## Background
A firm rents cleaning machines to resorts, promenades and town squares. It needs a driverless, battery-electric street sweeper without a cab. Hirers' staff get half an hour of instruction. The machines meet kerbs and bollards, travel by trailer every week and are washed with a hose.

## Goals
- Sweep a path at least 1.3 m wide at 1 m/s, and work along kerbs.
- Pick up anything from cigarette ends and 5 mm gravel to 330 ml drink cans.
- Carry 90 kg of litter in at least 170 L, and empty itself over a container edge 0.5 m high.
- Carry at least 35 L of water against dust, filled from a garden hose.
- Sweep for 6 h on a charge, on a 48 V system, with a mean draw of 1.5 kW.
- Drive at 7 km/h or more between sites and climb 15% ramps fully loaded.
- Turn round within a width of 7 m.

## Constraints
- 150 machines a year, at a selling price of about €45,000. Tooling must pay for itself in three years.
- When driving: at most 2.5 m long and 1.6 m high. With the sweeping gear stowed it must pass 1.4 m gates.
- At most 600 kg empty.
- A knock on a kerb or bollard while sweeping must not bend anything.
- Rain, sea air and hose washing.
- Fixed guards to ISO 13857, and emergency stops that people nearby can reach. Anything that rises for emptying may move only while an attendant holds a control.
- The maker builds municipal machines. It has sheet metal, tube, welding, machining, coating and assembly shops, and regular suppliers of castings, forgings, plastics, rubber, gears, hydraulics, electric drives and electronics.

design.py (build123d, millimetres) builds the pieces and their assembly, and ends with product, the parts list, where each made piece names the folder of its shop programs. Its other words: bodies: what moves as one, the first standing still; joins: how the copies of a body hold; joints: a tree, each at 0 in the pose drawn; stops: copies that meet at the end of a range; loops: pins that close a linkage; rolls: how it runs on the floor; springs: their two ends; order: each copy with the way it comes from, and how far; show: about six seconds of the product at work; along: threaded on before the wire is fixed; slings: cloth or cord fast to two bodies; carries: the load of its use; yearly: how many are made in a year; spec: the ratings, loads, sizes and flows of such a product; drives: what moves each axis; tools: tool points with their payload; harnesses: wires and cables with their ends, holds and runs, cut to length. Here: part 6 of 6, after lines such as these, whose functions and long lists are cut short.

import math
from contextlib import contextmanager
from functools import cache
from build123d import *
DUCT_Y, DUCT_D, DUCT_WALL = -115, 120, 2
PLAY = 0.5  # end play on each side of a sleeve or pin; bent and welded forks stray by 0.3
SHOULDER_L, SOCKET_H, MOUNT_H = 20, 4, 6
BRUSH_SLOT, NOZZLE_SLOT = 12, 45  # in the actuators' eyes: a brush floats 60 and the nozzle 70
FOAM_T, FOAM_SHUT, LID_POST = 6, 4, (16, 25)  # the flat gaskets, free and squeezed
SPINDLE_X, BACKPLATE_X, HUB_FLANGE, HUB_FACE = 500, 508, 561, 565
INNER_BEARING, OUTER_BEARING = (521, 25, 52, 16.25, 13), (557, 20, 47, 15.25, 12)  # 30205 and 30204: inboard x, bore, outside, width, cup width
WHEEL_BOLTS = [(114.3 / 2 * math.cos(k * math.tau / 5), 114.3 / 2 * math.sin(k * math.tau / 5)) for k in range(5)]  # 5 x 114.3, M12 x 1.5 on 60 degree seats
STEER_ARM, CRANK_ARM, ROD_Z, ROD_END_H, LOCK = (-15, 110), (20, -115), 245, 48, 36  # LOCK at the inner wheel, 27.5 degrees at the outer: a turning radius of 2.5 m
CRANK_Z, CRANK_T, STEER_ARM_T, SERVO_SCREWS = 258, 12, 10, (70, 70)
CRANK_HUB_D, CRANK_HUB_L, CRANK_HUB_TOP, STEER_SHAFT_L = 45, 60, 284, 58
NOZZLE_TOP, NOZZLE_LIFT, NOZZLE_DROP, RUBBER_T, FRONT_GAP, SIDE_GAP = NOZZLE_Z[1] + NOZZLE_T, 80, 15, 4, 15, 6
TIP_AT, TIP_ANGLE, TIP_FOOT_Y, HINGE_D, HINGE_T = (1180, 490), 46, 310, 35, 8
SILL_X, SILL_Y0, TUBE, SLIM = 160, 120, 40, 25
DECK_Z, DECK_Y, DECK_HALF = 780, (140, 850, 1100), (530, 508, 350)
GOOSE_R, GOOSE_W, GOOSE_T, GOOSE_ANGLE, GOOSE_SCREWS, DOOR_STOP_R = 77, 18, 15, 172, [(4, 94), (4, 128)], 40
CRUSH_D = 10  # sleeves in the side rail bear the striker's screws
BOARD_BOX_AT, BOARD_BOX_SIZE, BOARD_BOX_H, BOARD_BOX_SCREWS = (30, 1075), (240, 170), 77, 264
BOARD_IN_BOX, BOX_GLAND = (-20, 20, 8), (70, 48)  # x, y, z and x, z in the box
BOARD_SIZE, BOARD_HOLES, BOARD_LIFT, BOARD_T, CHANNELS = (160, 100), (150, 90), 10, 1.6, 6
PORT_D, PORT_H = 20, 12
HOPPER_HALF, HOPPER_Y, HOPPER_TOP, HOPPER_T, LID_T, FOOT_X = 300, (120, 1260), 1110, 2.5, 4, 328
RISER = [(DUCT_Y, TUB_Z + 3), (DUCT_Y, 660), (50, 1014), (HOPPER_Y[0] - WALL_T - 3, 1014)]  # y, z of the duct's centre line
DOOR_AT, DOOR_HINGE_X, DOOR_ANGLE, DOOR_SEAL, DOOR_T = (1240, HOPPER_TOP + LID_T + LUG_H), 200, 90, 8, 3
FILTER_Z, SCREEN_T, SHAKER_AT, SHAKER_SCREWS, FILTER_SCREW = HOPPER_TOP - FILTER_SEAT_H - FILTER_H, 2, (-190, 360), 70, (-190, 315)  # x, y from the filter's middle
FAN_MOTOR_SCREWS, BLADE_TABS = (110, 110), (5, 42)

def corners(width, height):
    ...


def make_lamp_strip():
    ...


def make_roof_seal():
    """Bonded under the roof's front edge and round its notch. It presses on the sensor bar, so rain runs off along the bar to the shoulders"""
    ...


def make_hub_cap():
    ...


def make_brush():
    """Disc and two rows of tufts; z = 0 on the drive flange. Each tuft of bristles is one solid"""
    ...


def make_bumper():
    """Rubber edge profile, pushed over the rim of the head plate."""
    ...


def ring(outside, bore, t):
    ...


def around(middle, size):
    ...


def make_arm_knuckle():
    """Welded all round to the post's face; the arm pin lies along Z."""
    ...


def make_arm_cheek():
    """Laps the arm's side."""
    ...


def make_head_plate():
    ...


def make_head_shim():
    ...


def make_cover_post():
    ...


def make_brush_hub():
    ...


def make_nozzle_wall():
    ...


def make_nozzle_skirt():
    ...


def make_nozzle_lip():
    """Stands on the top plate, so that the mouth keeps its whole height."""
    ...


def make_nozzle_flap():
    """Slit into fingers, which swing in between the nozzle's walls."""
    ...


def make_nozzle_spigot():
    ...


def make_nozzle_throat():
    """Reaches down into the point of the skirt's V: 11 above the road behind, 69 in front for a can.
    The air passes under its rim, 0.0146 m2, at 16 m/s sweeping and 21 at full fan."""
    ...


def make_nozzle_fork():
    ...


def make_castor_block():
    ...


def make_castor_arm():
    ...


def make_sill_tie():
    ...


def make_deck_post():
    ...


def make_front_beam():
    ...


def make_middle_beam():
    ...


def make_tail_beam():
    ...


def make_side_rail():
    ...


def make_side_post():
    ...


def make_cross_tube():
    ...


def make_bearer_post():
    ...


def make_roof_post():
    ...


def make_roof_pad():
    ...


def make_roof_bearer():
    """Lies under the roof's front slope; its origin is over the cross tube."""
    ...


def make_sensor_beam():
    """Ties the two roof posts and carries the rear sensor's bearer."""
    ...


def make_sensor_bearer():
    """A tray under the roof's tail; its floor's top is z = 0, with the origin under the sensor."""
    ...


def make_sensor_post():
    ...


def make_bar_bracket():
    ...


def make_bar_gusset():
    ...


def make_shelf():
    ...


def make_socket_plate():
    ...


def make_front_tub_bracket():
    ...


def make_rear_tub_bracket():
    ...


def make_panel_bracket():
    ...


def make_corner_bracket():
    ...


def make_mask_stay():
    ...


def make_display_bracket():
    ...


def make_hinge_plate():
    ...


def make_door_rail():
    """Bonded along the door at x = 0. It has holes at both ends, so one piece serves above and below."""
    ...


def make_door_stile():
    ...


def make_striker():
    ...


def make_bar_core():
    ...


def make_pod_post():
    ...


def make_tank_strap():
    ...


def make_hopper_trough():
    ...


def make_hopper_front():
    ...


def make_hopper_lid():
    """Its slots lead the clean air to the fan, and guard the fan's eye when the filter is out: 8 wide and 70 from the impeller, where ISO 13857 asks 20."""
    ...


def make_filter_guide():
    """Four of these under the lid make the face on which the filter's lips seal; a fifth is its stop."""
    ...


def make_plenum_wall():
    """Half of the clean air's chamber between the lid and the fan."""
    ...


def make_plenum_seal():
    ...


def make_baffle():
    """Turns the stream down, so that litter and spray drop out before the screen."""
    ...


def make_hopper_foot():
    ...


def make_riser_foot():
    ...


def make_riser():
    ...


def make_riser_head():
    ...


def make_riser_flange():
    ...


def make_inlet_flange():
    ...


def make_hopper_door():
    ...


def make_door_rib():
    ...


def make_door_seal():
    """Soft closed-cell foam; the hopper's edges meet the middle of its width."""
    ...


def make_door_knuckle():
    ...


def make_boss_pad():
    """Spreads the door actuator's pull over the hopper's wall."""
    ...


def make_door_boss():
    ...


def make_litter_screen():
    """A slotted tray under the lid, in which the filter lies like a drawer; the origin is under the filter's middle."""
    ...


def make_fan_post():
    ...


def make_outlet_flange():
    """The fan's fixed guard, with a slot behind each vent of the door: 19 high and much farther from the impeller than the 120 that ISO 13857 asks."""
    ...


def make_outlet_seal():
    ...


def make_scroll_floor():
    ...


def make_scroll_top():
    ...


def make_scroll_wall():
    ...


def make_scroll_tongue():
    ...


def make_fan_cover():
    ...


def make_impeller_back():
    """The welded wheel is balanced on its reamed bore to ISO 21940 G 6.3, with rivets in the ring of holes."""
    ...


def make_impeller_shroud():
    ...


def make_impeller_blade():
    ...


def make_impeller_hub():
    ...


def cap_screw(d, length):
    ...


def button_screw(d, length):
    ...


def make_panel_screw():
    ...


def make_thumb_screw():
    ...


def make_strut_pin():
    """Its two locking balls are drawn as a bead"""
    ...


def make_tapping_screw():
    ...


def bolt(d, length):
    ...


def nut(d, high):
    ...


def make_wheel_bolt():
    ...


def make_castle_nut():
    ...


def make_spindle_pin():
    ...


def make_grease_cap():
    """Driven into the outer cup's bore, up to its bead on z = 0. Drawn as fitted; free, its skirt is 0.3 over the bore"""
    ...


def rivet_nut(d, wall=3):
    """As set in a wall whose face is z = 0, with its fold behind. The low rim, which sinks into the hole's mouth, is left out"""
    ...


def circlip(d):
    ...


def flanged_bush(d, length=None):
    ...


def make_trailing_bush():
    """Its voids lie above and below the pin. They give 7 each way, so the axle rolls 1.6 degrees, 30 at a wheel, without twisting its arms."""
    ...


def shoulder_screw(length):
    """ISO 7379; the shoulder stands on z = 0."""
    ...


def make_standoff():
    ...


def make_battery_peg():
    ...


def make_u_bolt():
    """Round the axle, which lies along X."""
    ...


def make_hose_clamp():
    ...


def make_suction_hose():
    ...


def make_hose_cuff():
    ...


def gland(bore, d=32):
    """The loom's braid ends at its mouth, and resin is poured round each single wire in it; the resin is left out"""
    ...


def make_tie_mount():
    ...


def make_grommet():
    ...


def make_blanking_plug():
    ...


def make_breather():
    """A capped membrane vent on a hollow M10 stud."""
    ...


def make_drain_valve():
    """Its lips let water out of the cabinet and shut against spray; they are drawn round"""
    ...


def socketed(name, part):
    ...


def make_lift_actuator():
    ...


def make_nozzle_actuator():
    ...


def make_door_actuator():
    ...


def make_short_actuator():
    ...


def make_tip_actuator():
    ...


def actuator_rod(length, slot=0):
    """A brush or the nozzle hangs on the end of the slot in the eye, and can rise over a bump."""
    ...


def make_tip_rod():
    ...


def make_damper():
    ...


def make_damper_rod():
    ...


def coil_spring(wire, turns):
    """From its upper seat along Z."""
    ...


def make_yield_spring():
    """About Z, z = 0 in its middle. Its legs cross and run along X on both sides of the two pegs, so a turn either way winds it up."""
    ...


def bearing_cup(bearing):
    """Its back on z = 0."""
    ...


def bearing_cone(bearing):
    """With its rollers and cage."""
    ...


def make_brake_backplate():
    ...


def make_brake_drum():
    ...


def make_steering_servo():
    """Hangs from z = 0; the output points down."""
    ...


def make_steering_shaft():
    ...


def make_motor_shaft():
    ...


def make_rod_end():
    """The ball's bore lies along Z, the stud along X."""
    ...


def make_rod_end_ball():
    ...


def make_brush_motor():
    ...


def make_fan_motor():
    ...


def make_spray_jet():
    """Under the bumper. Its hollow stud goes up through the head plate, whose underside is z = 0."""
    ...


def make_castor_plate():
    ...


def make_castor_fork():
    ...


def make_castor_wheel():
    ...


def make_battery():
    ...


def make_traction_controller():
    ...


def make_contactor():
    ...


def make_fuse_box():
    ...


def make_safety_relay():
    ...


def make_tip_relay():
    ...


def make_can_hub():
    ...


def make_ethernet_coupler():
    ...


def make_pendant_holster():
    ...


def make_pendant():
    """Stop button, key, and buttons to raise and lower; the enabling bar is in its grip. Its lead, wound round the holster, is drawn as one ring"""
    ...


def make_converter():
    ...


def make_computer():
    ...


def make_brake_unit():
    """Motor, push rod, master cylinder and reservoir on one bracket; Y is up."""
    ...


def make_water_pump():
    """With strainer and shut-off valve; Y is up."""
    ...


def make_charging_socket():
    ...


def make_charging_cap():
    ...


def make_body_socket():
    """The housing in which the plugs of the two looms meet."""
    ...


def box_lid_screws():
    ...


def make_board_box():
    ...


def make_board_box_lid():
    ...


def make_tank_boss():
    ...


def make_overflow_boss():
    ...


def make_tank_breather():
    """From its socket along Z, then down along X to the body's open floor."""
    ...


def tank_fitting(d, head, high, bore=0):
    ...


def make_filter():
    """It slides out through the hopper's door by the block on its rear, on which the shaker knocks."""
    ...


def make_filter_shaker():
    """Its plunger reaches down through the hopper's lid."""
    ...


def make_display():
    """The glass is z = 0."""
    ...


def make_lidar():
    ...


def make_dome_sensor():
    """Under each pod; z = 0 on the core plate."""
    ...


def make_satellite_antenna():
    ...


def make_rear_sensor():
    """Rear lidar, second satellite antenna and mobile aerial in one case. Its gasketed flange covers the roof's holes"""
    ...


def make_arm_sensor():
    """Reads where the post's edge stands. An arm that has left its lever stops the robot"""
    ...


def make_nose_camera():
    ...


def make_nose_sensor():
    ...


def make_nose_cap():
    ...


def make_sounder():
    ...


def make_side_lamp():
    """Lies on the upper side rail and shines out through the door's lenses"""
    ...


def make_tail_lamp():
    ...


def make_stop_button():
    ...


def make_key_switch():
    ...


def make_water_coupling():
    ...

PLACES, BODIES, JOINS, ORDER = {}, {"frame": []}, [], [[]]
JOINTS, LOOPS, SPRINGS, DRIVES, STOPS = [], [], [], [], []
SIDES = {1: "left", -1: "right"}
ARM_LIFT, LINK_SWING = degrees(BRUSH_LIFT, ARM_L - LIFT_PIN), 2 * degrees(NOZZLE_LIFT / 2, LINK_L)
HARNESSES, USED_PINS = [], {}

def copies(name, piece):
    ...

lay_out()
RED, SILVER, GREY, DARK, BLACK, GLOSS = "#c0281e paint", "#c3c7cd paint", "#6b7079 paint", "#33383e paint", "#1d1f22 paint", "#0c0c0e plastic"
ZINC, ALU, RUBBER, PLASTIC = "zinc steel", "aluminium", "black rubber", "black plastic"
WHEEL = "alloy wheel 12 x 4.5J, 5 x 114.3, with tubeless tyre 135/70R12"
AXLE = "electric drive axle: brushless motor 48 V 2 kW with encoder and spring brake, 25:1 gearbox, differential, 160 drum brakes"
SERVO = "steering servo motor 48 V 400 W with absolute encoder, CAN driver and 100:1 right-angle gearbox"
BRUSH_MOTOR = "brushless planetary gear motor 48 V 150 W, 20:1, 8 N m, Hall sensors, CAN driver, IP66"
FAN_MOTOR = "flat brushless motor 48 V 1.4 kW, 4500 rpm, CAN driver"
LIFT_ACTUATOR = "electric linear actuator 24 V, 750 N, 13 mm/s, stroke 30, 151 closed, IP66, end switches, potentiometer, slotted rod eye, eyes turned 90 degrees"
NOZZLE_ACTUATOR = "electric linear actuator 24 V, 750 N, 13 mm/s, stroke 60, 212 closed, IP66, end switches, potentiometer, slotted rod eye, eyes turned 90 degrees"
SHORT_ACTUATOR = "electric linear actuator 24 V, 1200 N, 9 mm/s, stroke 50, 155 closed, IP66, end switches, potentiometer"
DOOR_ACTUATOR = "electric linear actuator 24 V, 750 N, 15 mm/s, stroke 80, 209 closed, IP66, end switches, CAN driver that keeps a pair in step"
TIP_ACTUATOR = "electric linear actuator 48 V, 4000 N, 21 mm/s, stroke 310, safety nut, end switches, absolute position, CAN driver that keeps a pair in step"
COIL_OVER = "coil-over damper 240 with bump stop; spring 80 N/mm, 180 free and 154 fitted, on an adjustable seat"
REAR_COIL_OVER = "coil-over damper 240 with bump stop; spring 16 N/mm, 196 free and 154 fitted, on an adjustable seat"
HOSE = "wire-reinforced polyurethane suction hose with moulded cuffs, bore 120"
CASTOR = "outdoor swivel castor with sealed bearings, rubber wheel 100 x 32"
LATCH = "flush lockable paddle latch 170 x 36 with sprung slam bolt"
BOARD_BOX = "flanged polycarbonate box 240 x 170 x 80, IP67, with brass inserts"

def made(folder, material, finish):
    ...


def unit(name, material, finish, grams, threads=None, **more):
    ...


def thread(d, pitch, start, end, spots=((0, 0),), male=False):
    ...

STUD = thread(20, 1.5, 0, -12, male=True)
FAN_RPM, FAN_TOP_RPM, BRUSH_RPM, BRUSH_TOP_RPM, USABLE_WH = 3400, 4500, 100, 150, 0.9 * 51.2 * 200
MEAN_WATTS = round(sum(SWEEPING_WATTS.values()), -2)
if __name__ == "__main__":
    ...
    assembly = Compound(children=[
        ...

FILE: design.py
        *copies("Arm knuckle", make_arm_knuckle()),  # Arm knuckle
        *copies("Arm cheek", make_arm_cheek()),  # Arm cheek
        *copies("Head plate", make_head_plate()),  # Head plate
        *copies("Head shim", make_head_shim()),  # Head shim
        *copies("Cover post", make_cover_post()),  # Cover post
        *copies("Brush hub", make_brush_hub()),  # Brush hub
        *copies("Nozzle wall", make_nozzle_wall()),  # Nozzle wall
        *copies("Nozzle skirt", make_nozzle_skirt()),  # Nozzle skirt
        *copies("Nozzle lip", make_nozzle_lip()),  # Nozzle lip
        *copies("Nozzle flap", make_nozzle_flap()),  # Nozzle flap
        *copies("Nozzle spigot", make_nozzle_spigot()),  # Nozzle spigot
        *copies("Nozzle throat", make_nozzle_throat()),  # Nozzle throat
        *copies("Nozzle fork", make_nozzle_fork()),  # Nozzle fork
        *copies("Castor block", make_castor_block()),  # Castor block
        *copies("Castor arm", make_castor_arm()),  # Castor arm
        *copies("Sill tie", make_sill_tie()),  # Sill tie
        *copies("Deck post", make_deck_post()),  # Deck post
        *copies("Front beam", make_front_beam()),  # Front beam
        *copies("Middle beam", make_middle_beam()),  # Middle beam
        *copies("Tail beam", make_tail_beam()),  # Tail beam
        *copies("Side rail", make_side_rail()),  # Side rail
        *copies("Side post", make_side_post()),  # Side post
        *copies("Cross tube", make_cross_tube()),  # Cross tube
        *copies("Bearer post", make_bearer_post()),  # Bearer post
        *copies("Roof post", make_roof_post()),  # Roof post
        *copies("Roof pad", make_roof_pad()),  # Roof pad
        *copies("Roof bearer", make_roof_bearer()),  # Roof bearer
        *copies("Sensor beam", make_sensor_beam()),  # Sensor beam
        *copies("Sensor bearer", make_sensor_bearer()),  # Sensor bearer
        *copies("Sensor post", make_sensor_post()),  # Sensor post
        *copies("Bar bracket", make_bar_bracket()),  # Bar bracket
        *copies("Bar gusset", make_bar_gusset()),  # Bar gusset
        *copies("Shelf", make_shelf()),  # Shelf
        *copies("Front tub bracket", make_front_tub_bracket()),  # Front tub bracket
        *copies("Rear tub bracket", make_rear_tub_bracket()),  # Rear tub bracket
        *copies("Panel bracket", make_panel_bracket()),  # Panel bracket
        *copies("Corner bracket", make_corner_bracket()),  # Corner bracket
        *copies("Mask stay", make_mask_stay()),  # Mask stay
        *copies("Hinge plate", make_hinge_plate()),  # Hinge plate
        *copies("Door rail", make_door_rail()),  # Door rail
        *copies("Door stile", make_door_stile()),  # Door stile
        *copies("Striker", make_striker()),  # Striker
        *copies("Socket plate", make_socket_plate()),  # Socket plate
        *copies("Display bracket", make_display_bracket()),  # Display bracket
        *copies("Bar core", make_bar_core()),  # Bar core
        *copies("Pod post", make_pod_post()),  # Pod post
        *copies("Tank strap", make_tank_strap()),  # Tank strap
        *copies("Hopper trough", make_hopper_trough()),  # Hopper trough
        *copies("Hopper front", make_hopper_front()),  # Hopper front
        *copies("Hopper lid", make_hopper_lid()),  # Hopper lid
        *copies("Hopper foot", make_hopper_foot()),  # Hopper foot
        *copies("Riser foot", make_riser_foot()),  # Riser foot
        *copies("Riser", make_riser()),  # Riser
        *copies("Riser head", make_riser_head()),  # Riser head
        *copies("Riser flange", make_riser_flange()),  # Riser flange
        *copies("Inlet flange", make_inlet_flange()),  # Inlet flange
        *copies("Hopper door", make_hopper_door()),  # Hopper door
        *copies("Door rib", make_door_rib()),  # Door rib
        *copies("Door seal", make_door_seal()),  # Door seal
        *copies("Door knuckle", make_door_knuckle()),  # Door knuckle
        *copies("Boss pad", make_boss_pad()),  # Boss pad
        *copies("Door boss", make_door_boss()),  # Door boss
        *copies("Litter screen", make_litter_screen()),  # Litter screen
        *copies("Filter guide", make_filter_guide()),  # Filter guide
        *copies("Plenum wall", make_plenum_wall()),  # Plenum wall
        *copies("Plenum seal", make_plenum_seal()),  # Plenum seal
        *copies("Baffle", make_baffle()),  # Baffle
        *copies("Fan post", make_fan_post()),  # Fan post
        *copies("Scroll floor", make_scroll_floor()),  # Scroll floor
        *copies("Scroll top", make_scroll_top()),  # Scroll top
        *copies("Scroll wall", make_scroll_wall()),  # Scroll wall
        *copies("Scroll tongue", make_scroll_tongue()),  # Scroll tongue
        *copies("Outlet flange", make_outlet_flange()),  # Outlet flange
        *copies("Outlet seal", make_outlet_seal()),  # Outlet seal
        *copies("Fan cover", make_fan_cover()),  # Fan cover
        *copies("Impeller back", make_impeller_back()),  # Impeller back
        *copies("Impeller shroud", make_impeller_shroud()),  # Impeller shroud
        *copies("Impeller blade", make_impeller_blade()),  # Impeller blade
        *copies("Impeller hub", make_impeller_hub()),  # Impeller hub
        *copies("Cap screw M3x6", cap_screw(3, 6)),  # Cap screw M3x6
        *copies("Cap screw M4x8", cap_screw(4, 8)),  # Cap screw M4x8
        *copies("Cap screw M5x8", cap_screw(5, 8)),  # Cap screw M5x8
        *copies("Cap screw M5x12", cap_screw(5, 12)),  # Cap screw M5x12
        *copies("Cap screw M6x8", cap_screw(6, 8)),  # Cap screw M6x8
        *copies("Cap screw M6x12", cap_screw(6, 12)),  # Cap screw M6x12
        *copies("Cap screw M6x16", cap_screw(6, 16)),  # Cap screw M6x16
        *copies("Cap screw M6x25", cap_screw(6, 25)),  # Cap screw M6x25
        *copies("Cap screw M6x30", cap_screw(6, 30)),  # Cap screw M6x30
        *copies("Cap screw M8x12", cap_screw(8, 12)),  # Cap screw M8x12
        *copies("Cap screw M8x20", cap_screw(8, 20)),  # Cap screw M8x20
        *copies("Button screw M5x16", button_screw(5, 16)),  # Button screw M5x16
        *copies("Button screw M6x8", button_screw(6, 8)),  # Button screw M6x8
        *copies("Button screw M6x12", button_screw(6, 12)),  # Button screw M6x12
        *copies("Button screw M6x16", button_screw(6, 16)),  # Button screw M6x16
        *copies("Panel screw", make_panel_screw()),  # Panel screw
        *copies("Thumb screw", make_thumb_screw()),  # Thumb screw
        *copies("Strut pin", make_strut_pin()),  # Strut pin
        *copies("Tapping screw", make_tapping_screw()),  # Tapping screw
        *copies("Bolt M8x16", bolt(8, 16)),  # Bolt M8x16
        *copies("Bolt M8x25", bolt(8, 25)),  # Bolt M8x25
        *copies("Bolt M10x45", bolt(10, 45)),  # Bolt M10x45
        *copies("Wheel bolt", make_wheel_bolt()),  # Wheel bolt
        *copies("Lock nut M5", nut(5, 6.2)),  # Lock nut M5
        *copies("Lock nut M8", nut(8, 9.2)),  # Lock nut M8
        *copies("Lock nut M10", nut(10, 11.4)),  # Lock nut M10
        *copies("Jam nut M10", nut(10, 5)),  # Jam nut M10

        *copies("Spindle nut", make_castle_nut()),  # Spindle nut
        *copies("Spindle pin", make_spindle_pin()),  # Spindle pin
        *copies("Grease cap", make_grease_cap()),  # Grease cap
        *copies("Washer M16", ring(30, 17, 3)),  # Washer M16
        *copies("Washer M6", ring(12, 6.4, 1.6)),  # Washer M6
        *copies("Rivet nut M5", rivet_nut(5)),  # Rivet nut M5
        *copies("Rivet nut M6", rivet_nut(6)),  # Rivet nut M6
        *copies("Long rivet nut M6", rivet_nut(6, LID_T)),  # Long rivet nut M6
        *copies("Large washer M5", ring(15, 5.3, 1)),  # Large washer M5
        *copies("Large washer M8", ring(24, 8.4, 2)),  # Large washer M8
        *copies("Lock washer M8", ring(13.5, 8.7, 2.5)),  # Lock washer M8
        *copies("End washer", ring(30, 8.4, 2.5)),  # End washer
        *copies("Sealing washer", ring(12, 6.2, 1.5)),  # Sealing washer
        *copies("Bush 10", flanged_bush(10)),  # Bush 10
        *copies("Panel nut M20", nut(20, 6)),  # Panel nut M20
        *copies("Panel nut M22", nut(22, 6)),  # Panel nut M22
        *copies("Gland nut", nut(32, 7)),  # Gland nut
        *copies("Gland", gland(21)),  # Gland
        *copies("Main gland", gland(24)),  # Main gland
        *copies("Motor gland", gland(14.5)),  # Motor gland
        *copies("Box gland", gland(10.5, 20)),  # Box gland
        *copies("Grommet", make_grommet()),  # Grommet
        *copies("Blanking plug", make_blanking_plug()),  # Blanking plug
        *copies("Drain valve", make_drain_valve()),  # Drain valve
        *copies("Breather", make_breather()),  # Breather
        *copies("Circlip 10", circlip(10)),  # Circlip 10
        *copies("Circlip 12", circlip(12)),  # Circlip 12
        *copies("Circlip 20", circlip(20)),  # Circlip 20
        *copies("Bush 12", flanged_bush(12)),  # Bush 12
        *copies("Short bush 12", flanged_bush(12, 12)),  # Short bush 12
        *copies("Bush 20", flanged_bush(20)),  # Bush 20
        *copies("Lever bush", flanged_bush(20, 11.5)),  # Lever bush
        *copies("Foot bush", flanged_bush(20, 7)),  # Foot bush
        *copies("Trailing bush", make_trailing_bush()),  # Trailing bush
        *copies("Shoulder screw", shoulder_screw(SHOULDER_L)),  # Shoulder screw
        *copies("Hinge screw", shoulder_screw(GOOSE_T + 2 * PLAY)),  # Hinge screw
        *copies("Standoff", make_standoff()),  # Standoff
        *copies("Lid spacer", ring(8, 5.3, FOAM_SHUT)),  # Lid spacer
        *copies("Crush sleeve", ring(CRUSH_D, 6.4, SLIM)),  # Crush sleeve
        *copies("Battery peg", make_battery_peg()),  # Battery peg
        *copies("U bolt", make_u_bolt()),  # U bolt
        *copies("Hose clamp", make_hose_clamp()),  # Hose clamp
        *copies("Suction hose", make_suction_hose()),  # Suction hose
        *copies("Hose cuff", make_hose_cuff()),  # Hose cuff
        *copies("Hub cap", make_hub_cap()),  # Hub cap
        *copies("Brush", make_brush()),  # Brush
        *copies("Bumper", make_bumper()),  # Bumper
        *copies("Roof seal", make_roof_seal()),  # Roof seal
        *copies("Lift actuator", socketed("Lift actuator", make_lift_actuator())),  # Lift actuator
        *copies("Lift rod", actuator_rod(100, BRUSH_SLOT)),  # Lift rod
        *copies("Short actuator", socketed("Short actuator", make_short_actuator())),  # Short actuator
        *copies("Short rod", actuator_rod(110)),  # Short rod
        *copies("Nozzle actuator", socketed("Nozzle actuator", make_nozzle_actuator())),  # Nozzle actuator
        *copies("Nozzle rod", actuator_rod(165, NOZZLE_SLOT)),  # Nozzle rod
        *copies("Door actuator", socketed("Door actuator", make_door_actuator())),  # Door actuator
        *copies("Door rod", actuator_rod(160)),  # Door rod
        *copies("Tip actuator", socketed("Tip actuator", make_tip_actuator())),  # Tip actuator
        *copies("Tip rod", make_tip_rod()),  # Tip rod
        *copies("Damper", make_damper()),  # Damper
        *copies("Damper rod", make_damper_rod()),  # Damper rod
        *copies("Coil spring", coil_spring(9, 8)),  # Coil spring
        *copies("Rear damper", make_damper()),  # Rear damper
        *copies("Rear damper rod", make_damper_rod()),  # Rear damper rod
        *copies("Rear spring", coil_spring(6.5, 11)),  # Rear spring
        *copies("Yield spring", make_yield_spring()),  # Yield spring
        *copies("Inner bearing cup", bearing_cup(INNER_BEARING)),  # Inner bearing cup
        *copies("Inner bearing cone", bearing_cone(INNER_BEARING)),  # Inner bearing cone
        *copies("Outer bearing cup", bearing_cup(OUTER_BEARING)),  # Outer bearing cup
        *copies("Outer bearing cone", bearing_cone(OUTER_BEARING)),  # Outer bearing cone
        *copies("Hub seal", ring(52, 40, 7)),  # Hub seal
        *copies("Brake backplate", make_brake_backplate()),  # Brake backplate
        *copies("Brake drum", make_brake_drum()),  # Brake drum
        *copies("Steering servo", socketed("Steering servo", make_steering_servo())),  # Steering servo
        *copies("Steering shaft", make_steering_shaft()),  # Steering shaft
        *copies("Rod end", make_rod_end()),  # Rod end
        *copies("Rod end ball", make_rod_end_ball()),  # Rod end ball
        *copies("Brush motor", socketed("Brush motor", make_brush_motor())),  # Brush motor
        *copies("Brush motor shaft", make_motor_shaft()),  # Brush motor shaft
        *copies("Fan motor", socketed("Fan motor", make_fan_motor())),  # Fan motor
        *copies("Fan motor shaft", make_motor_shaft()),  # Fan motor shaft
        *copies("Spray jet", make_spray_jet()),  # Spray jet
        *copies("Castor plate", make_castor_plate()),  # Castor plate
        *copies("Castor fork", make_castor_fork()),  # Castor fork
        *copies("Castor wheel", make_castor_wheel()),  # Castor wheel
        *copies("Battery", socketed("Battery", make_battery())),  # Battery
        *copies("Traction controller", socketed("Traction controller", make_traction_controller())),  # Traction controller
        *copies("Contactor", socketed("Contactor", make_contactor())),  # Contactor
        *copies("Fuse box", socketed("Fuse box", make_fuse_box())),  # Fuse box
        *copies("Safety relay", socketed("Safety relay", make_safety_relay())),  # Safety relay
        *copies("Tip relay", socketed("Tip relay", make_tip_relay())),  # Tip relay
        *copies("CAN hub", socketed("CAN hub", make_can_hub())),  # CAN hub
        *copies("Ethernet coupler", socketed("Ethernet coupler", make_ethernet_coupler())),  # Ethernet coupler
        *copies("Converter", socketed("Converter", make_converter())),  # Converter
        *copies("Computer", socketed("Computer", make_computer())),  # Computer
        *copies("Board box", make_board_box()),  # Board box
        *copies("Board box lid", make_board_box_lid()),  # Board box lid
        *copies("Brake unit", socketed("Brake unit", make_brake_unit())),  # Brake unit
        *copies("Water pump", socketed("Water pump", make_water_pump())),  # Water pump
        *copies("Charging socket", make_charging_socket()),  # Charging socket
        *copies("Charging cap", make_charging_cap()),  # Charging cap
        *copies("Body socket", make_body_socket()),  # Body socket
        *copies("Tank boss", make_tank_boss()),  # Tank boss
        *copies("Overflow boss", make_overflow_boss()),  # Overflow boss
        *copies("Tank breather", make_tank_breather()),  # Tank breather
        *copies("Drain plug", tank_fitting(16, 20, 10)),  # Drain plug
        *copies("Tank inlet", tank_fitting(16, 22, 16, 6)),  # Tank inlet
        *copies("Water coupling", make_water_coupling()),  # Water coupling
        *copies("Tank outlet", tank_fitting(16, 20, 16, 6)),  # Tank outlet
        *copies("Level switch", socketed("Level switch", tank_fitting(16, 20, 12))),  # Level switch
        *copies("Filter", make_filter()),  # Filter
        *copies("Filter shaker", socketed("Filter shaker", make_filter_shaker())),  # Filter shaker
        *copies("Display", socketed("Display", make_display())),  # Display
        *copies("Lidar", socketed("Lidar", make_lidar())),  # Lidar
        *copies("Dome sensor", socketed("Dome sensor", make_dome_sensor())),  # Dome sensor
        *copies("Satellite antenna", socketed("Satellite antenna", make_satellite_antenna())),  # Satellite antenna
        *copies("Rear sensor", socketed("Rear sensor", make_rear_sensor())),  # Rear sensor
        *copies("Nose camera", socketed("Nose camera", make_nose_camera())),  # Nose camera
        *copies("Nose sensor", make_nose_sensor()),  # Nose sensor
        *copies("Nose cap", make_nose_cap()),  # Nose cap
        *copies("Arm sensor", make_arm_sensor()),  # Arm sensor
        *copies("Lamp strip", make_lamp_strip()),  # Lamp strip
        *copies("Side lamp", socketed("Side lamp", make_side_lamp())),  # Side lamp
        *copies("Tail lamp", socketed("Tail lamp", make_tail_lamp())),  # Tail lamp
        *copies("Sounder", socketed("Sounder", make_sounder())),  # Sounder
        *copies("Stop button", make_stop_button()),  # Stop button
        *copies("Key switch", make_key_switch()),  # Key switch
        *copies("Pendant", make_pendant()),  # Pendant
        *copies("Pendant holster", make_pendant_holster()),  # Pendant holster
        *copies("Tie mount", make_tie_mount()),  # Tie mount
    ])

product = {
    "name": "Autonomous outdoor street sweeper",
    "yearly": 150,
    "pieces": {
        "Front mask": made("front_mask", "ABS", SILVER),
        "Fascia": made("fascia", "PC", GLOSS),
        "Side panel left": made("side_panel_left", "ABS", SILVER),
        "Side panel right": made("side_panel_right", "ABS", SILVER),
        "Roof": made("roof", "ABS", "#5f7480 paint"),
        "Rear cover": made("rear_cover", "ABS", SILVER),
        "Tub": made("tub", "ABS", "#9a9ea3 paint"),
        "Bar cover": made("bar_cover", "ASA", GLOSS),
        "Nose cover": made("nose_cover", "ABS", DARK),
        "Side box left": made("side_box_left", "ABS", DARK),
        "Side box right": made("side_box_right", "ABS", DARK),
        "Brush cover": made("brush_cover", "ABS", GREY),
        "Arm cover": made("arm_cover", "ABS", GREY),
        "Pod cup": made("pod_cup", "ASA", GLOSS),
        "Side insert": made("side_insert", "acrylic", "#2b2b2d plastic"),
        "Side marker": made("side_marker", "acrylic", "white plastic"),
        "Lidar window": made("lidar_window", "acrylic", "#26262a plastic"),
        "Tank": made("tank", "HDPE", "white plastic"),
        "Drive board": made("drive_board", "FR4", "green plastic"),
        "Eye pin": made("eye_pin", "steel C45", ZINC),
        "Lift eye pin": made("lift_eye_pin", "steel C45", ZINC),
        "Arm pin": made("arm_pin", "steel C45", ZINC),
        "Short pin": made("short_pin", "steel C45", ZINC),
        "Long pin": made("long_pin", "steel C45", ZINC),
        "Kingpin": made("kingpin", "steel C45", ZINC),
        "Swing pin": made("swing_pin", "steel C45", ZINC),
        "Tip pin": made("tip_pin", "steel C45", ZINC),
        "Long sleeve": made("long_sleeve", "mild steel S235", BLACK),
        "Short sleeve": made("short_sleeve", "mild steel S235", BLACK),
        "Hinge sleeve": made("hinge_sleeve", "mild steel S235", BLACK),
        "Ball spacer": made("ball_spacer", "free-cutting steel 11SMnPb30", ZINC),
        "Lug": made("lug", "mild steel S235", BLACK),
        "Damper lug": made("damper_lug", "mild steel S235", BLACK),
        "Door lug": made("door_lug", "aluminium 5052-H32", ALU),
        "Hinge lug": made("hinge_lug", "mild steel S235", BLACK),
        "End cap": made("end_cap", "mild steel S235", BLACK),
        "Rail": made("rail", "mild steel S235", BLACK),
        "Cross member": made("cross_member", "mild steel S235", BLACK),
        "Rear member": made("rear_member", "mild steel S235", BLACK),
        "Safety strut": made("safety_strut", "mild steel S235", RED),
        "Strut foot": made("strut_foot", "mild steel S235", RED),
        "Strut head": made("strut_head", "mild steel S235", RED),
        "Nose beam": made("nose_beam", "mild steel S235", BLACK),
        "Bay": made("bay", "mild steel S235", BLACK),
        "Bulkhead": made("bulkhead", "mild steel S235", BLACK),
        "Cabinet roof": made("cabinet_roof", "mild steel S235", BLACK),
        "Battery runner": made("battery_runner", "mild steel S235", BLACK),
        "Battery guide": made("battery_guide", "mild steel S235", BLACK),
        "Bay lid": made("bay_lid", "mild steel S235", BLACK),
        "Battery lid": made("battery_lid", "mild steel S235", BLACK),
        "Bay frame": made("bay_frame", "mild steel S235", BLACK),
        "Lid post": made("lid_post", "mild steel S235", BLACK),
        "Lid gasket": made("lid_gasket", "foam", RUBBER),
        "Terminal seal": made("terminal_seal", "foam", RUBBER),
        "Tower": made("tower", "mild steel S235", BLACK),
        "Tower plate": made("tower_plate", "mild steel S235", BLACK),
        "Tower tie": made("tower_tie", "mild steel S235", BLACK),
        "Hanger": made("hanger", "mild steel S235", BLACK),
        "Pendant bracket": made("pendant_bracket", "mild steel S235", BLACK),
        "Link fork": made("link_fork", "mild steel S235", BLACK),
        "Servo plate": made("servo_plate", "mild steel S235", BLACK),
        "Swing yoke": made("swing_yoke", "mild steel S235", BLACK),
        "Yoke gusset": made("yoke_gusset", "mild steel S235", BLACK),
        "Stop bar": made("stop_bar", "mild steel S235", BLACK),
        "Stop block": made("stop_block", "mild steel S235", BLACK),
        "Spigot plate": made("spigot_plate", "mild steel S235", BLACK),
        "Deck spigot": made("deck_spigot", "mild steel S235", BLACK),
        "Deck flange": made("deck_flange", "mild steel S235", BLACK),
        "Duct seal": made("duct_seal", "foam", RUBBER),
        "Body pad": made("body_pad", "rubber EPDM", RUBBER),
        "Nose plate": made("nose_plate", "mild steel S235", BLACK),
        "Skirt stay": made("skirt_stay", "mild steel S235", BLACK),
        "Nose skirt left": made("nose_skirt_left", "mild steel S235", DARK),
        "Nose skirt right": made("nose_skirt_right", "mild steel S235", DARK),
        "Centre plate": made("centre_plate", "mild steel S235", "#55565a paint"),
        "Upper wishbone": made("upper_wishbone", "structural steel S355", BLACK),
        "Lower wishbone": made("lower_wishbone", "structural steel S355", BLACK),
        "Upright": made("upright", "structural steel S355", BLACK),
        "Kingpin ear": made("kingpin_ear", "structural steel S355", BLACK),
        "Knuckle boss": made("knuckle_boss", "structural steel S355", BLACK),
        "Steering arm": made("steering_arm", "structural steel S355", BLACK),
        "Spindle": made("spindle", "structural steel S355", BLACK),
        "Hub": made("hub", "steel C45", ZINC),
        "Steering crank": made("steering_crank", "structural steel S355", BLACK),
        "Crank hub": made("crank_hub", "structural steel S355", BLACK),
        "Tie rod": made("tie_rod", "free-cutting steel 11SMnPb30", ZINC),
        "Trailing arm": made("trailing_arm", "mild steel S235", BLACK),
        "Trailing eye": made("trailing_eye", "mild steel S235", BLACK),
        "Clamp plate": made("clamp_plate", "structural steel S355", BLACK),
        "Swing post": made("swing_post", "mild steel S235", BLACK),
        "Stop arm": made("stop_arm", "structural steel S355", BLACK),
        "Stop peg": made("stop_peg", "structural steel S355", BLACK),
        "Spring peg": made("spring_peg", "structural steel S355", BLACK),
        "Peg arm": made("peg_arm", "structural steel S355", BLACK),
        "Swing lever": made("swing_lever", "structural steel S355", BLACK),
        "Lever foot": made("lever_foot", "structural steel S355", BLACK),
        "Arm knuckle": made("arm_knuckle", "mild steel S235", BLACK),
        "Arm cheek": made("arm_cheek", "structural steel S355", BLACK),
        "Mandrel": made("mandrel", "acetal (POM)", PLASTIC),
        "Brush arm": made("brush_arm", "mild steel S235", BLACK),
        "Head plate": made("head_plate", "mild steel S235", "#b9b29a paint"),
        "Head shim": made("head_shim", "mild steel S235", BLACK),
        "Cover post": made("cover_post", "mild steel S235", BLACK),
        "Brush hub": made("brush_hub", "aluminium 6061-T6", ALU),
        "Nozzle wall": made("nozzle_wall", "aluminium 5052-H32", BLACK),
        "Nozzle skirt": made("nozzle_skirt", "rubber NR", RUBBER),
        "Nozzle top": made("nozzle_top", "aluminium 5052-H32", BLACK),
        "Nozzle lip": made("nozzle_lip", "aluminium 5052-H32", BLACK),
        "Nozzle flap": made("nozzle_flap", "rubber NR", RUBBER),
        "Nozzle spigot": made("nozzle_spigot", "aluminium 6063-T6", BLACK),
        "Nozzle throat": made("nozzle_throat", "TPU", RUBBER),
        "Nozzle fork": made("nozzle_fork", "aluminium 5052-H32", BLACK),
        "Castor block": made("castor_block", "aluminium 6063-T6", BLACK),
        "Castor arm": made("castor_arm", "aluminium 5052-H32", BLACK),
        "Nozzle link": made("nozzle_link", "mild steel S235", BLACK),
        "Lower link": made("lower_link", "mild steel S235", BLACK),
        "Sill": made("sill", "mild steel S235", BLACK),
        "Sill tie": made("sill_tie", "mild steel S235", BLACK),
        "Deck post": made("deck_post", "mild steel S235", BLACK),
        "Front beam": made("front_beam", "mild steel S235", BLACK),
        "Middle beam": made("middle_beam", "mild steel S235", BLACK),
        "Tail beam": made("tail_beam", "mild steel S235", BLACK),
        "Side rail": made("side_rail", "mild steel S235", BLACK),
        "Side post": made("side_post", "mild steel S235", BLACK),
        "Cross tube": made("cross_tube", "mild steel S235", BLACK),
        "Bearer post": made("bearer_post", "mild steel S235", BLACK),
        "Roof post": made("roof_post", "mild steel S235", BLACK),
        "Roof pad": made("roof_pad", "mild steel S235", BLACK),
        "Roof bearer": made("roof_bearer", "mild steel S235", BLACK),
        "Sensor beam": made("sensor_beam", "mild steel S235", BLACK),
        "Sensor bearer": made("sensor_bearer", "aluminium 5052-H32", ALU),
        "Sensor post": made("sensor_post", "aluminium 6061-T6", ALU),
        "Bar bracket": made("bar_bracket", "mild steel S235", BLACK),
        "Bar gusset": made("bar_gusset", "mild steel S235", BLACK),
        "Shelf": made("shelf", "mild steel S235", BLACK),
        "Front tub bracket": made("front_tub_bracket", "mild steel S235", BLACK),
        "Rear tub bracket": made("rear_tub_bracket", "mild steel S235", BLACK),
        "Panel bracket": made("panel_bracket", "aluminium 5052-H32", ALU),
        "Corner bracket": made("corner_bracket", "aluminium 5052-H32", ALU),
        "Mask stay": made("mask_stay", "aluminium 5052-H32", ALU),
        "Hinge plate": made("hinge_plate", "mild steel S235", BLACK),
        "Gooseneck": made("gooseneck", "aluminium 5052-H32", ALU),
        "Door rail": made("door_rail", "aluminium 5052-H32", ALU),
        "Door stile": made("door_stile", "aluminium 5052-H32", ALU),
        "Striker": made("striker", "mild steel S235", ZINC),
        "Socket plate": made("socket_plate", "mild steel S235", BLACK),
        "Display bracket": made("display_bracket", "mild steel S235", BLACK),
        "Bar core": made("bar_core", "aluminium 5052-H32", BLACK),
        "Pod post": made("pod_post", "aluminium 6061-T6", BLACK),
        "Tank strap": made("tank_strap", "mild steel S235", ZINC),
        "Hopper trough": made("hopper_trough", "aluminium 5052-H32", ALU),
        "Hopper front": made("hopper_front", "aluminium 5052-H32", ALU),
        "Hopper lid": made("hopper_lid", "aluminium 5052-H32", ALU),
        "Hopper foot": made("hopper_foot", "aluminium 5052-H32", ALU),
        "Riser foot": made("riser_foot", "aluminium 6063-T6", ALU),
        "Riser": made("riser", "aluminium 6063-T6", ALU),
        "Riser head": made("riser_head", "aluminium 6063-T6", ALU),
        "Riser flange": made("riser_flange", "aluminium 5052-H32", ALU),
        "Inlet flange": made("inlet_flange", "aluminium 5052-H32", ALU),
        "Hopper door": made("hopper_door", "aluminium 5052-H32", ALU),
        "Door rib": made("door_rib", "aluminium 5052-H32", ALU),
        "Door seal": made("door_seal", "foam", RUBBER),
        "Door knuckle": made("door_knuckle", "aluminium 5052-H32", ALU),
        "Boss pad": made("boss_pad", "aluminium 5052-H32", ALU),
        "Door boss": made("door_boss", "aluminium 6061-T6", ALU),
        "Litter screen": made("litter_screen", "aluminium 5052-H32", ALU),
        "Filter guide": made("filter_guide", "aluminium 5052-H32", ALU),
        "Plenum wall": made("plenum_wall", "aluminium 5052-H32", ALU),
        "Plenum seal": made("plenum_seal", "foam", RUBBER),
        "Baffle": made("baffle", "aluminium 5052-H32", ALU),
        "Fan post": made("fan_post", "aluminium 6061-T6", ALU),
        "Scroll floor": made("scroll_floor", "aluminium 5052-H32", ALU),
        "Scroll top": made("scroll_top", "aluminium 5052-H32", ALU),
        "Scroll wall": made("scroll_wall", "aluminium 5052-H32", ALU),
        "Scroll tongue": made("scroll_tongue", "aluminium 5052-H32", ALU),
        "Outlet flange": made("outlet_flange", "aluminium 5052-H32", ALU),
        "Outlet seal": made("outlet_seal", "foam", RUBBER),
        "Fan cover": made("fan_cover", "aluminium 5052-H32", ALU),
        "Impeller back": made("impeller_back", "aluminium 5052-H32", ALU),
        "Impeller shroud": made("impeller_shroud", "aluminium 5052-H32", ALU),
        "Impeller blade": made("impeller_blade", "aluminium 5052-H32", ALU),
        "Impeller hub": made("impeller_hub", "aluminium 6061-T6", ALU),
        "Cap screw M3x6": {"bought": "ISO4762 M3x6"},
        "Cap screw M4x8": {"bought": "ISO4762 M4x8"},
        "Cap screw M5x8": {"bought": "ISO4762 M5x8"},
        "Cap screw M5x12": {"bought": "ISO4762 M5x12"},
        "Cap screw M6x8": {"bought": "ISO4762 M6x8"},
        "Cap screw M6x12": {"bought": "ISO4762 M6x12"},
        "Cap screw M6x16": {"bought": "ISO4762 M6x16"},
        "Cap screw M6x25": {"bought": "ISO4762 M6x25"},
        "Cap screw M6x30": {"bought": "ISO4762 M6x30"},
        "Cap screw M8x12": {"bought": "ISO4762 M8x12"},
        "Cap screw M8x20": {"bought": "ISO4762 M8x20"},
        "Button screw M5x16": {"bought": "ISO7380 M5x16"},
        "Button screw M6x8": {"bought": "ISO7380 M6x8"},
        "Button screw M6x12": {"bought": "ISO7380 M6x12"},
        "Button screw M6x16": {"bought": "ISO7380 M6x16"},
        "Panel screw": unit("button head screw M6 x 16 with 17 mm flange", "steel", "blackened steel", 6, thread(6, 1, 0, -16, male=True)),
        "Thumb screw": unit("knurled thumb screw DIN 464 M6 x 16", "stainless steel", "stainless steel", 30, thread(6, 1, 0, -16, male=True)),
        "Strut pin": unit("ball-lock pin 6 x 50 with sprung balls", "stainless steel", "stainless steel", 20),
        "Tapping screw": {"bought": "TAPPING 4.2x16"},
        "Bolt M8x16": {"bought": "ISO4017 M8x16"},
        "Bolt M8x25": {"bought": "ISO4017 M8x25"},
        "Bolt M10x45": {"bought": "ISO4017 M10x45"},
        "Wheel bolt": unit("wheel bolt M12 x 1.5 x 22 with 60 degree cone seat, 10.9", "steel", ZINC, 55, thread(12, 1.5, -9, -30, male=True)),
        "Lock nut M5": {"bought": "ISO7040 M5"},
        "Lock nut M8": {"bought": "ISO7040 M8"},
        "Lock nut M10": {"bought": "ISO7040 M10"},
        "Jam nut M10": {"bought": "ISO4035 M10"},
        "Spindle nut": unit("thin castle nut DIN 979 M16 x 1.5", "steel", ZINC, 33, thread(16, 1.5, 0, 10)),
        "Spindle pin": unit("slotted roll pin 4 x 28", "spring steel", "blackened steel", 1.7),
        "Grease cap": unit("pressed steel hub grease cap 47", "steel", ZINC, 42),
        "Washer M16": {"bought": "ISO7089 M16"},
        "Washer M6": {"bought": "ISO7089 M6"},
        "Rivet nut M5": unit("blind rivet nut M5, reduced head, as set", "steel", ZINC, 1.6, thread(5, 0.8, -4.3, -9.8), set=True),
        "Rivet nut M6": unit("blind rivet nut M6, reduced head, as set", "steel", ZINC, 3.3, thread(6, 1, -4.7, -11.2), set=True),
        "Long rivet nut M6": unit("blind rivet nut M6 for walls of 3.5 to 6, reduced head, as set", "steel", ZINC, 3.5, thread(6, 1, -5.7, -12.2), set=True),
        "Large washer M5": unit("large washer ISO7093 M5, 15 x 1", "steel", ZINC, 1.2),
        "Large washer M8": unit("large washer ISO7093 M8, 24 x 2", "steel", ZINC, 6.2),
        "Lock washer M8": unit("pair of wedge-locking washers M8, 13.5 x 2.5", "steel", ZINC, 1.6),
        "End washer": unit("shaft end washer 8.4 x 30 x 2.5", "steel", ZINC, 13),
        "Sealing washer": unit("sealing washer 6 x 12 x 1.5", "rubber EPDM", RUBBER, 0.2),
        "Bush 10": unit("polymer flanged bush 10 x 11 x 10", "PA6", "grey plastic", 0.3),
        "Panel nut M20": unit("lock nut M20 x 1.5", "PA6", PLASTIC, 3, thread(20, 1.5, 0, 6)),
        "Panel nut M22": unit("fixing nut M22 x 1.5", "PA6", PLASTIC, 3, thread(22, 1.5, 0, 6)),
        "Gland nut": unit("lock nut M32 x 1.5", "PA6", PLASTIC, 5, thread(32, 1.5, 0, 7)),
        "Gland": unit("barrier cable gland M32 x 1.5, IP68, resin-filled round the single wires, for bundles to 21", "PA6", PLASTIC, 32, thread(32, 1.5, 0, -11, male=True)),
        "Main gland": unit("barrier cable gland M32 x 1.5, IP68, resin-filled round the single wires, for bundles to 25", "PA6", PLASTIC, 30, thread(32, 1.5, 0, -11, male=True)),
        "Motor gland": unit("barrier cable gland M32 x 1.5, IP68, resin-filled round the single wires, for bundles to 15", "PA6", PLASTIC, 35, thread(32, 1.5, 0, -11, male=True)),
        "Box gland": unit("barrier cable gland M20 x 1.5, IP68, resin-filled round the single wires, for bundles to 13", "PA6", PLASTIC, 13, thread(20, 1.5, 0, -11, male=True)),
        "Grommet": unit("rubber grommet 30 x 24 x 6", "rubber", RUBBER, 5),
        "Blanking plug": unit("blind rubber grommet 22 x 3", "rubber", RUBBER, 4),
        "Drain valve": unit("duckbill drain grommet 22 x 3", "rubber", RUBBER, 3),
        "Breather": unit("screw-in membrane vent M10", "PA6", "grey plastic", 6, thread(10, 1.5, 0, -10, male=True)),
        "Circlip 10": unit("external circlip DIN 471 10 x 1", "spring steel", "blackened steel", 0.4),
        "Circlip 12": unit("external circlip DIN 471 12 x 1", "spring steel", "blackened steel", 0.5),
        "Circlip 20": unit("external circlip DIN 471 20 x 1.2", "spring steel", "blackened steel", 1.3),
        "Bush 12": unit("polymer flanged bush 12 x 14 x 15", "PA6", "grey plastic", 1),
        "Short bush 12": unit("steel-backed bronze and PTFE flanged bush 12 x 14 x 12, 250 MPa static", "bronze", "bronze", 4.5),
        "Bush 20": unit("bronze flanged bush 20 x 23 x 21.5", "bronze", "bronze", 22),
        "Lever bush": unit("bronze flanged bush 20 x 23 x 11.5", "bronze", "bronze", 14),
        "Foot bush": unit("bronze flanged bush 20 x 23 x 7", "bronze", "bronze", 10),
        "Trailing bush": unit("voided rubber suspension bush 12 x 50 x 50 with lined steel sleeve", "rubber NR", RUBBER, 150),
        "Shoulder screw": unit("shoulder screw 10 x 20, M8, ISO 7379, 12.9", "alloy steel 12.9", ZINC, 26.6, thread(8, 1.25, -2.8, -13, male=True)),
        "Hinge screw": unit("shoulder screw 10 x 16, M8, ISO 7379, 12.9", "alloy steel 12.9", ZINC, 24.2, thread(8, 1.25, -2.8, -13, male=True)),
        "Standoff": unit("hexagon standoff M3 x 10, male-female", "brass", "brass", 2, thread(3, 0.5, 0, -5, male=True) + thread(3, 0.5, BOARD_LIFT, 3)),
        "Lid spacer": unit("spacer 5.3 x 8 x 4", "steel", ZINC, 0.9),
        "Crush sleeve": unit("plain steel spacer 6.4 x 10 x 25", "steel", BLACK, 9),
        "Battery peg": unit("bullet-nose locating pin 16 x 24 with M8 stud", "steel", ZINC, 32, thread(8, 1.25, 0, -8, male=True)),
        "U bolt": unit("U-bolt M10 for a 56 mm axle", "steel", ZINC, 190, thread(10, 1.5, -102, -75, [(0, 33), (0, -33)], male=True)),
        "Hose clamp": unit("worm drive hose clip 110-130", "stainless steel", "stainless steel", 45),
        "Suction hose": unit(HOSE, "TPU", RUBBER, 380, flexible=True),
        "Hose cuff": unit(HOSE, "TPU", RUBBER, 44),
        "Tyre": unit(WHEEL, "rubber", RUBBER, 5200),
        "Rim": unit(WHEEL, "aluminium", ALU, 4600, inside=BLACK),
        "Hub cap": unit("wheel centre cap 60", "ABS", SILVER, 20),
        "Brush": unit("side brush 520, polypropylene disc and bristles", "PP", "#17181b plastic", 2800),
        "Bumper": unit("edge bumper profile, EPDM, 24 x 20", "rubber", "#34383e rubber", 380),
        "Roof seal": unit("self-adhesive EPDM sponge sealing strip 30 x 3, mitred and trimmed", "foam", RUBBER, 25),
        "Lift actuator": unit(LIFT_ACTUATOR, "aluminium", BLACK, 750),
        "Lift rod": unit(LIFT_ACTUATOR, "stainless steel", "chrome", 150),
        "Short actuator": unit(SHORT_ACTUATOR, "aluminium", BLACK, 750),
        "Short rod": unit(SHORT_ACTUATOR, "stainless steel", "chrome", 150),
        "Nozzle actuator": unit(NOZZLE_ACTUATOR, "aluminium", BLACK, 780),
        "Nozzle rod": unit(NOZZLE_ACTUATOR, "stainless steel", "chrome", 230),
        "Door actuator": unit(DOOR_ACTUATOR, "aluminium", BLACK, 900),
        "Door rod": unit(DOOR_ACTUATOR, "stainless steel", "chrome", 230),
        "Tip actuator": unit(TIP_ACTUATOR, "aluminium", BLACK, 4200),
        "Tip rod": unit(TIP_ACTUATOR, "stainless steel", "chrome", 1300),
        "Damper": unit(COIL_OVER, "steel", BLACK, 800),
        "Damper rod": unit(COIL_OVER, "steel", BLACK, 400),
        "Coil spring": unit(COIL_OVER, "spring steel", BLACK, 600),
        "Rear damper": unit(REAR_COIL_OVER, "steel", BLACK, 800),
        "Rear damper rod": unit(REAR_COIL_OVER, "steel", BLACK, 400),
        "Rear spring": unit(REAR_COIL_OVER, "spring steel", BLACK, 425),
        "Yield spring": unit("torsion spring 8 x 50, 11 coils, crossed legs, 0.5 N m a degree, wound up 60 degrees from free", "spring steel", BLACK, 620),
        "Inner bearing cup": unit("wheel bearing 30205, taper rollers", "bearing steel", "ground steel", 50),
        "Inner bearing cone": unit("wheel bearing 30205, taper rollers", "bearing steel", "ground steel", 100),
        "Outer bearing cup": unit("wheel bearing 30204, taper rollers", "bearing steel", "ground steel", 42),
        "Outer bearing cone": unit("wheel bearing 30204, taper rollers", "bearing steel", "ground steel", 82),
        "Hub seal": unit("radial shaft seal 40 x 52 x 7", "rubber NBR", RUBBER, 12),
        "Brake backplate": unit("hydraulic drum brake 160, backplate with shoes and wheel cylinder", "steel", BLACK, 1500),
        "Brake drum": unit("brake drum 160, 5 x 114.3", "cast iron", BLACK, 1700),
        "Rear axle": unit(AXLE, "steel", BLACK, 38000),
        "Half shaft": unit(AXLE, "steel", BLACK, 5000, thread(12, 1.5, HUB_FACE, HUB_FLANGE - 12, WHEEL_BOLTS)),
        "Steering servo": unit(SERVO, "aluminium", BLACK, 5200, thread(8, 1.25, 0, -18, corners(*SERVO_SCREWS))),
        "Steering shaft": unit(SERVO, "steel", "steel", 350, thread(8, 1.25, -STEER_SHAFT_L, 20 - STEER_SHAFT_L)),
        "Rod end": unit("sealed steering rod end, M10 stud, ball with bore 10", "steel", ZINC, 50, [{"male": True, "d": 10, "pitch": 1.5, "from": [20, 0, 0], "to": [ROD_END_H, 0, 0]}]),
        "Rod end ball": unit("sealed steering rod end, M10 stud, ball with bore 10", "bearing steel", "chrome", 17),
        "Brush motor": unit(BRUSH_MOTOR, "aluminium", BLACK, 2500),
        "Brush motor shaft": unit(BRUSH_MOTOR, "steel", "steel", 210, thread(8, 1.25, -27, -7)),
        "Fan motor": unit(FAN_MOTOR, "aluminium", ALU, 5200, thread(6, 1, 0, 12, corners(*FAN_MOTOR_SCREWS))),
        "Fan motor shaft": unit(FAN_MOTOR, "steel", "steel", 210, thread(8, 1.25, -27, -7)),
        "Spray jet": unit("flat-fan water jet with holder and hollow M10 stud", "acetal", "grey plastic", 70, thread(10, 1.5, 0, 14, male=True)),
        "Castor plate": unit(CASTOR, "steel", ZINC, 295),
        "Castor fork": unit(CASTOR, "steel", ZINC, 304),
        "Castor wheel": unit(CASTOR, "rubber", RUBBER, 208),
        "Battery": unit("LiFePO4 battery pack 51.2 V 200 Ah, sealed steel case IP67, with protection board (BMS) on CAN, thermistors, 125 A main fuse, lockable isolator and shrouded SB175 socket", "steel", DARK, 88000),
        "Traction controller": unit("traction motor controller 48 V 100 A, CAN, with brake output", "aluminium", ALU, 1500),
        "Contactor": unit("main contactor 48 V 150 A with precharge and mirror contact, coil 24 V", "PBT", PLASTIC, 380),
        "Fuse box": unit("distribution box 58 V with branch fuses, 24 V relay, charge relay and negative bar", "PBT", PLASTIC, 550),
        "Safety relay": unit("two-channel safety relay 24 V with manual reset and watchdog input", "PA6", "yellow plastic", 200),
        "Tip relay": unit("two-channel enabling relay 24 V, not latching, force-guided contacts in series for 58 V 16 A and 24 V 6 A", "PA6", "yellow plastic", 240),
        "CAN hub": unit("active CAN star hub 24 V 4 W: 16 isolated ports, each with 120 ohm and short-circuit cut-off, three with a fused sensor supply", "aluminium", ALU, 190),
        "Ethernet coupler": unit("screened Ethernet coupler, M8 D-coded at both ends", "PBT", PLASTIC, 20),
        "Converter": unit("DC-DC converter 48 V to 24 V, 600 W, with remote input", "aluminium", ALU, 620),
        "Computer": unit("fanless navigation computer 24 V 60 W, IP67 with sealed sockets, with PoE switch, 4G modem, two-antenna satellite receiver and inertial unit", "aluminium", DARK, 2400),
        "Board box": unit(BOARD_BOX, "PC", "grey plastic", 400, thread(4, 0.7, BOARD_BOX_H, BOARD_BOX_H - 8, box_lid_screws()) + thread(3, 0.5, BOARD_IN_BOX[2], 2, around(BOARD_IN_BOX, BOARD_HOLES))),
        "Board box lid": unit("gasketed lid 240 x 170 of the board's box", "PC", "grey plastic", 150),
        "Brake unit": unit("electric brake actuator 24 V with master cylinder and reservoir, CAN", "aluminium", ALU, 2600),
        "Water pump": unit("diaphragm water pump 24 V 30 W with strainer and valve", "PP", PLASTIC, 800),
        "Charging socket": unit("charging socket 58 V 60 A, IP67, with pilot contacts and potted leads", "PBT", PLASTIC, 300),
        "Charging cap": unit("rubber cap of the charging socket", "rubber EPDM", RUBBER, 35),
        "Body socket": unit("bulkhead housing with locking lever for a heavy-duty connector, IP65, 2 contacts of 70 A, 26 of 10 A and a screened Ethernet module of 4", "aluminium", GREY, 75),
        "Tank boss": unit("spin-weld boss M16 x 1.5", "HDPE", "white plastic", 5, thread(16, 1.5, PORT_H, -4)),
        "Overflow boss": unit("spin-weld socket for 30 mm pipe", "HDPE", "white plastic", 14),
        "Tank breather": unit("open breather and overflow elbow with down-pipe, 30 x 25", "PP", PLASTIC, 55),
        "Drain plug": unit("drain plug M16 x 1.5 with O-ring", "PP", PLASTIC, 5, thread(16, 1.5, 0, -10, male=True)),
        "Tank inlet": unit("push-in fitting M16 x 1.5 with O-ring for 12 mm hose", "brass", "brass", 45, thread(16, 1.5, 0, -10, male=True)),
        "Water coupling": unit("garden hose coupling with check valve, M20 bulkhead, for 12 mm hose", "brass", "chrome", 90, STUD),

        "Tank outlet": unit("push-in fitting M16 x 1.5 with O-ring for 8 mm hose", "brass", "brass", 30, thread(16, 1.5, 0, -10, male=True)),
        "Level switch": unit("water level switch M16 x 1.5 with O-ring", "PP", PLASTIC, 15, thread(16, 1.5, 0, -10, male=True)),
        "Filter": unit("pleated filter panel 580 x 580 x 60, 6 m2 of water-repellent polyester, with sliding lip seals and a brass insert", "PP", "white plastic", 3600, thread(6, 1, 0, 16, [FILTER_SCREW])),
        "Filter shaker": unit("electromagnetic filter knocker 24 V 30 W, IP67, with flange gasket", "aluminium", BLACK, 420),
        "Display": unit("sunlight-readable display 15 inch, 20 W over USB-C, VESA 100", "glass", "#3b3d42 plastic", 1900, thread(4, 0.7, -35, -27, corners(100, 100))),
        "Lidar": unit("forward lidar with camera, 15 W, 100BASE-TX with PoE", "aluminium", BLACK, 850),
        "Dome sensor": unit("dome blind-spot lidar, 6 W, 100BASE-TX with PoE", "aluminium", "#12303a plastic", 160),
        "Satellite antenna": unit("satellite antenna, 170 across", "ASA", "#8794a0 plastic", 420, STUD),
        "Rear sensor": unit("rear lidar 24 V 12 W, Ethernet, with second satellite antenna and 4G aerial in one flanged case, IP67, with base gasket", "ASA", GLOSS, 1300),
        "Nose camera": unit("kerb camera, 2 W, 100BASE-TX with PoE", "aluminium", ALU, 60, STUD),
        "Nose sensor": unit("ultrasonic sensor 24 V, CAN, IP67, with M8 socket", "PBT", "#7fb4cf plastic", 40, STUD),
        "Nose cap": unit("domed blanking cap 20 for an 8.5 hole", "aluminium", ALU, 7),
        "Arm sensor": unit("inductive position sensor 24 V, range 25, CAN, IP67, potted lead", "PBT", PLASTIC, 30),
        "Lamp strip": unit("LED lamp strip potted in polyurethane, 24 V 10 W, 1000 x 9", "TPU", "white plastic", 36),
        "Side lamp": unit("LED lamp bar 24 V 5 W, IP67, 440 long", "PC", "white plastic", 190),
        "Tail lamp": unit("LED tail lamp 24 V 3 W", "PC", "red plastic", 70, STUD),
        "Sounder": unit("panel warning sounder 24 V 1 W, 95 dB, IP67", "PBT", PLASTIC, 40, STUD),
        "Stop button": unit("emergency stop button 22 mm, 40 mm head, twist release, 2 NC", "PA6", "red plastic", 56, thread(22, 1.5, 0, -14, male=True)),
        "Key switch": unit("panel key switch 22 mm, off, on and sprung reset, 2 NO", "PA6", PLASTIC, 45, thread(22, 1.5, 0, -14, male=True)),
        "Pendant": unit("pendant station IP67 with emergency stop (2 NC), key, two-channel three-position enabling switch, raise and lower buttons and 3 m lead", "PA6", "yellow plastic", 850),
        "Pendant holster": unit("spring clip holster for a pendant station", "PA6", PLASTIC, 110),
        "Tie mount": unit("bonded cable tie mount 16 x 16", "PA6", PLASTIC, 1),
        "Flush handle": unit(LATCH, "PA6", "grey plastic", 85),
        "Latch bolt": unit(LATCH, "stainless steel", "stainless steel", 52),
    },
    "bodies": BODIES,
    "joins": JOINS,  # welds: MAG on steel, TIG on aluminium, spun on the tank; glue: methacrylate, contact cement on rubber; screws without a lock nut get threadlocker
    "joints": JOINTS,
    "loops": LOOPS,
    "stops": STOPS,
    "springs": SPRINGS,
    "slings": [["Suction hose-1", "frame", "nozzle"]],
    "drives": DRIVES,
    "tools": [{"on": "Hopper trough-1", "at": [0, sum(HOPPER_Y) / 2, DECK_Z + HOPPER_T], "payload_kg": 90}],
    "carries": [{"on": ["Hopper trough-1"], "newtons": 900}, {"on": ["Tank-1"], "newtons": 560}],
    "rolls": {"along": [0, -1, 0], "wheels": [[f"{side} {end} wheel", f"Tyre-{2 * i + j + 1}"] for i, side in enumerate(SIDES.values()) for j, end in enumerate(("front", "rear"))]
              + [[f"{side} castor wheel", f"Castor wheel-{i + 1}"] for i, side in enumerate(SIDES.values())]},
    "harnesses": HARNESSES,
    "order": ORDER[0],  # each weldment is coated before its bushes and rivet nuts go in; a gland or grommet is threaded onto its loom before the plugs
    "show": [
        {"move": {"roll": 450, "left brush": 720, "right brush": 720, "fan": 2880, "left swing": 30, "right swing": 30}, "seconds": 1.5, "steady": True},
        {"move": {"roll": 900, "left brush": 1440, "right brush": 1440, "fan": 5760, "left swing": 0, "right swing": 0}, "seconds": 1.5, "steady": True},
        {"move": {"steering": 20, "left lift": ARM_LIFT, "right lift": ARM_LIFT, "nozzle lift": LINK_SWING}, "seconds": 1},
        {"move": {"steering": 0, "tip": TIP_ANGLE, "door": DOOR_ANGLE}, "seconds": 1.5},
        {"move": {"tip": 0, "door": 0, "left lift": 0, "right lift": 0, "nozzle lift": 0}, "seconds": 1.5},
    ],
    "spec": {"size": [1525, 2050, 1370], "grams": 500000, "volts": 48, "watts": MEAN_WATTS, "run_hours": USABLE_WH // MEAN_WATTS,
             "flows": [{"of": "air", "in": [0, DUCT_Y, NOZZLE_TOP + 10], "out": [0, HOPPER_Y[0] - 20, RISER[-1][1]], "bore": 100}]},
}
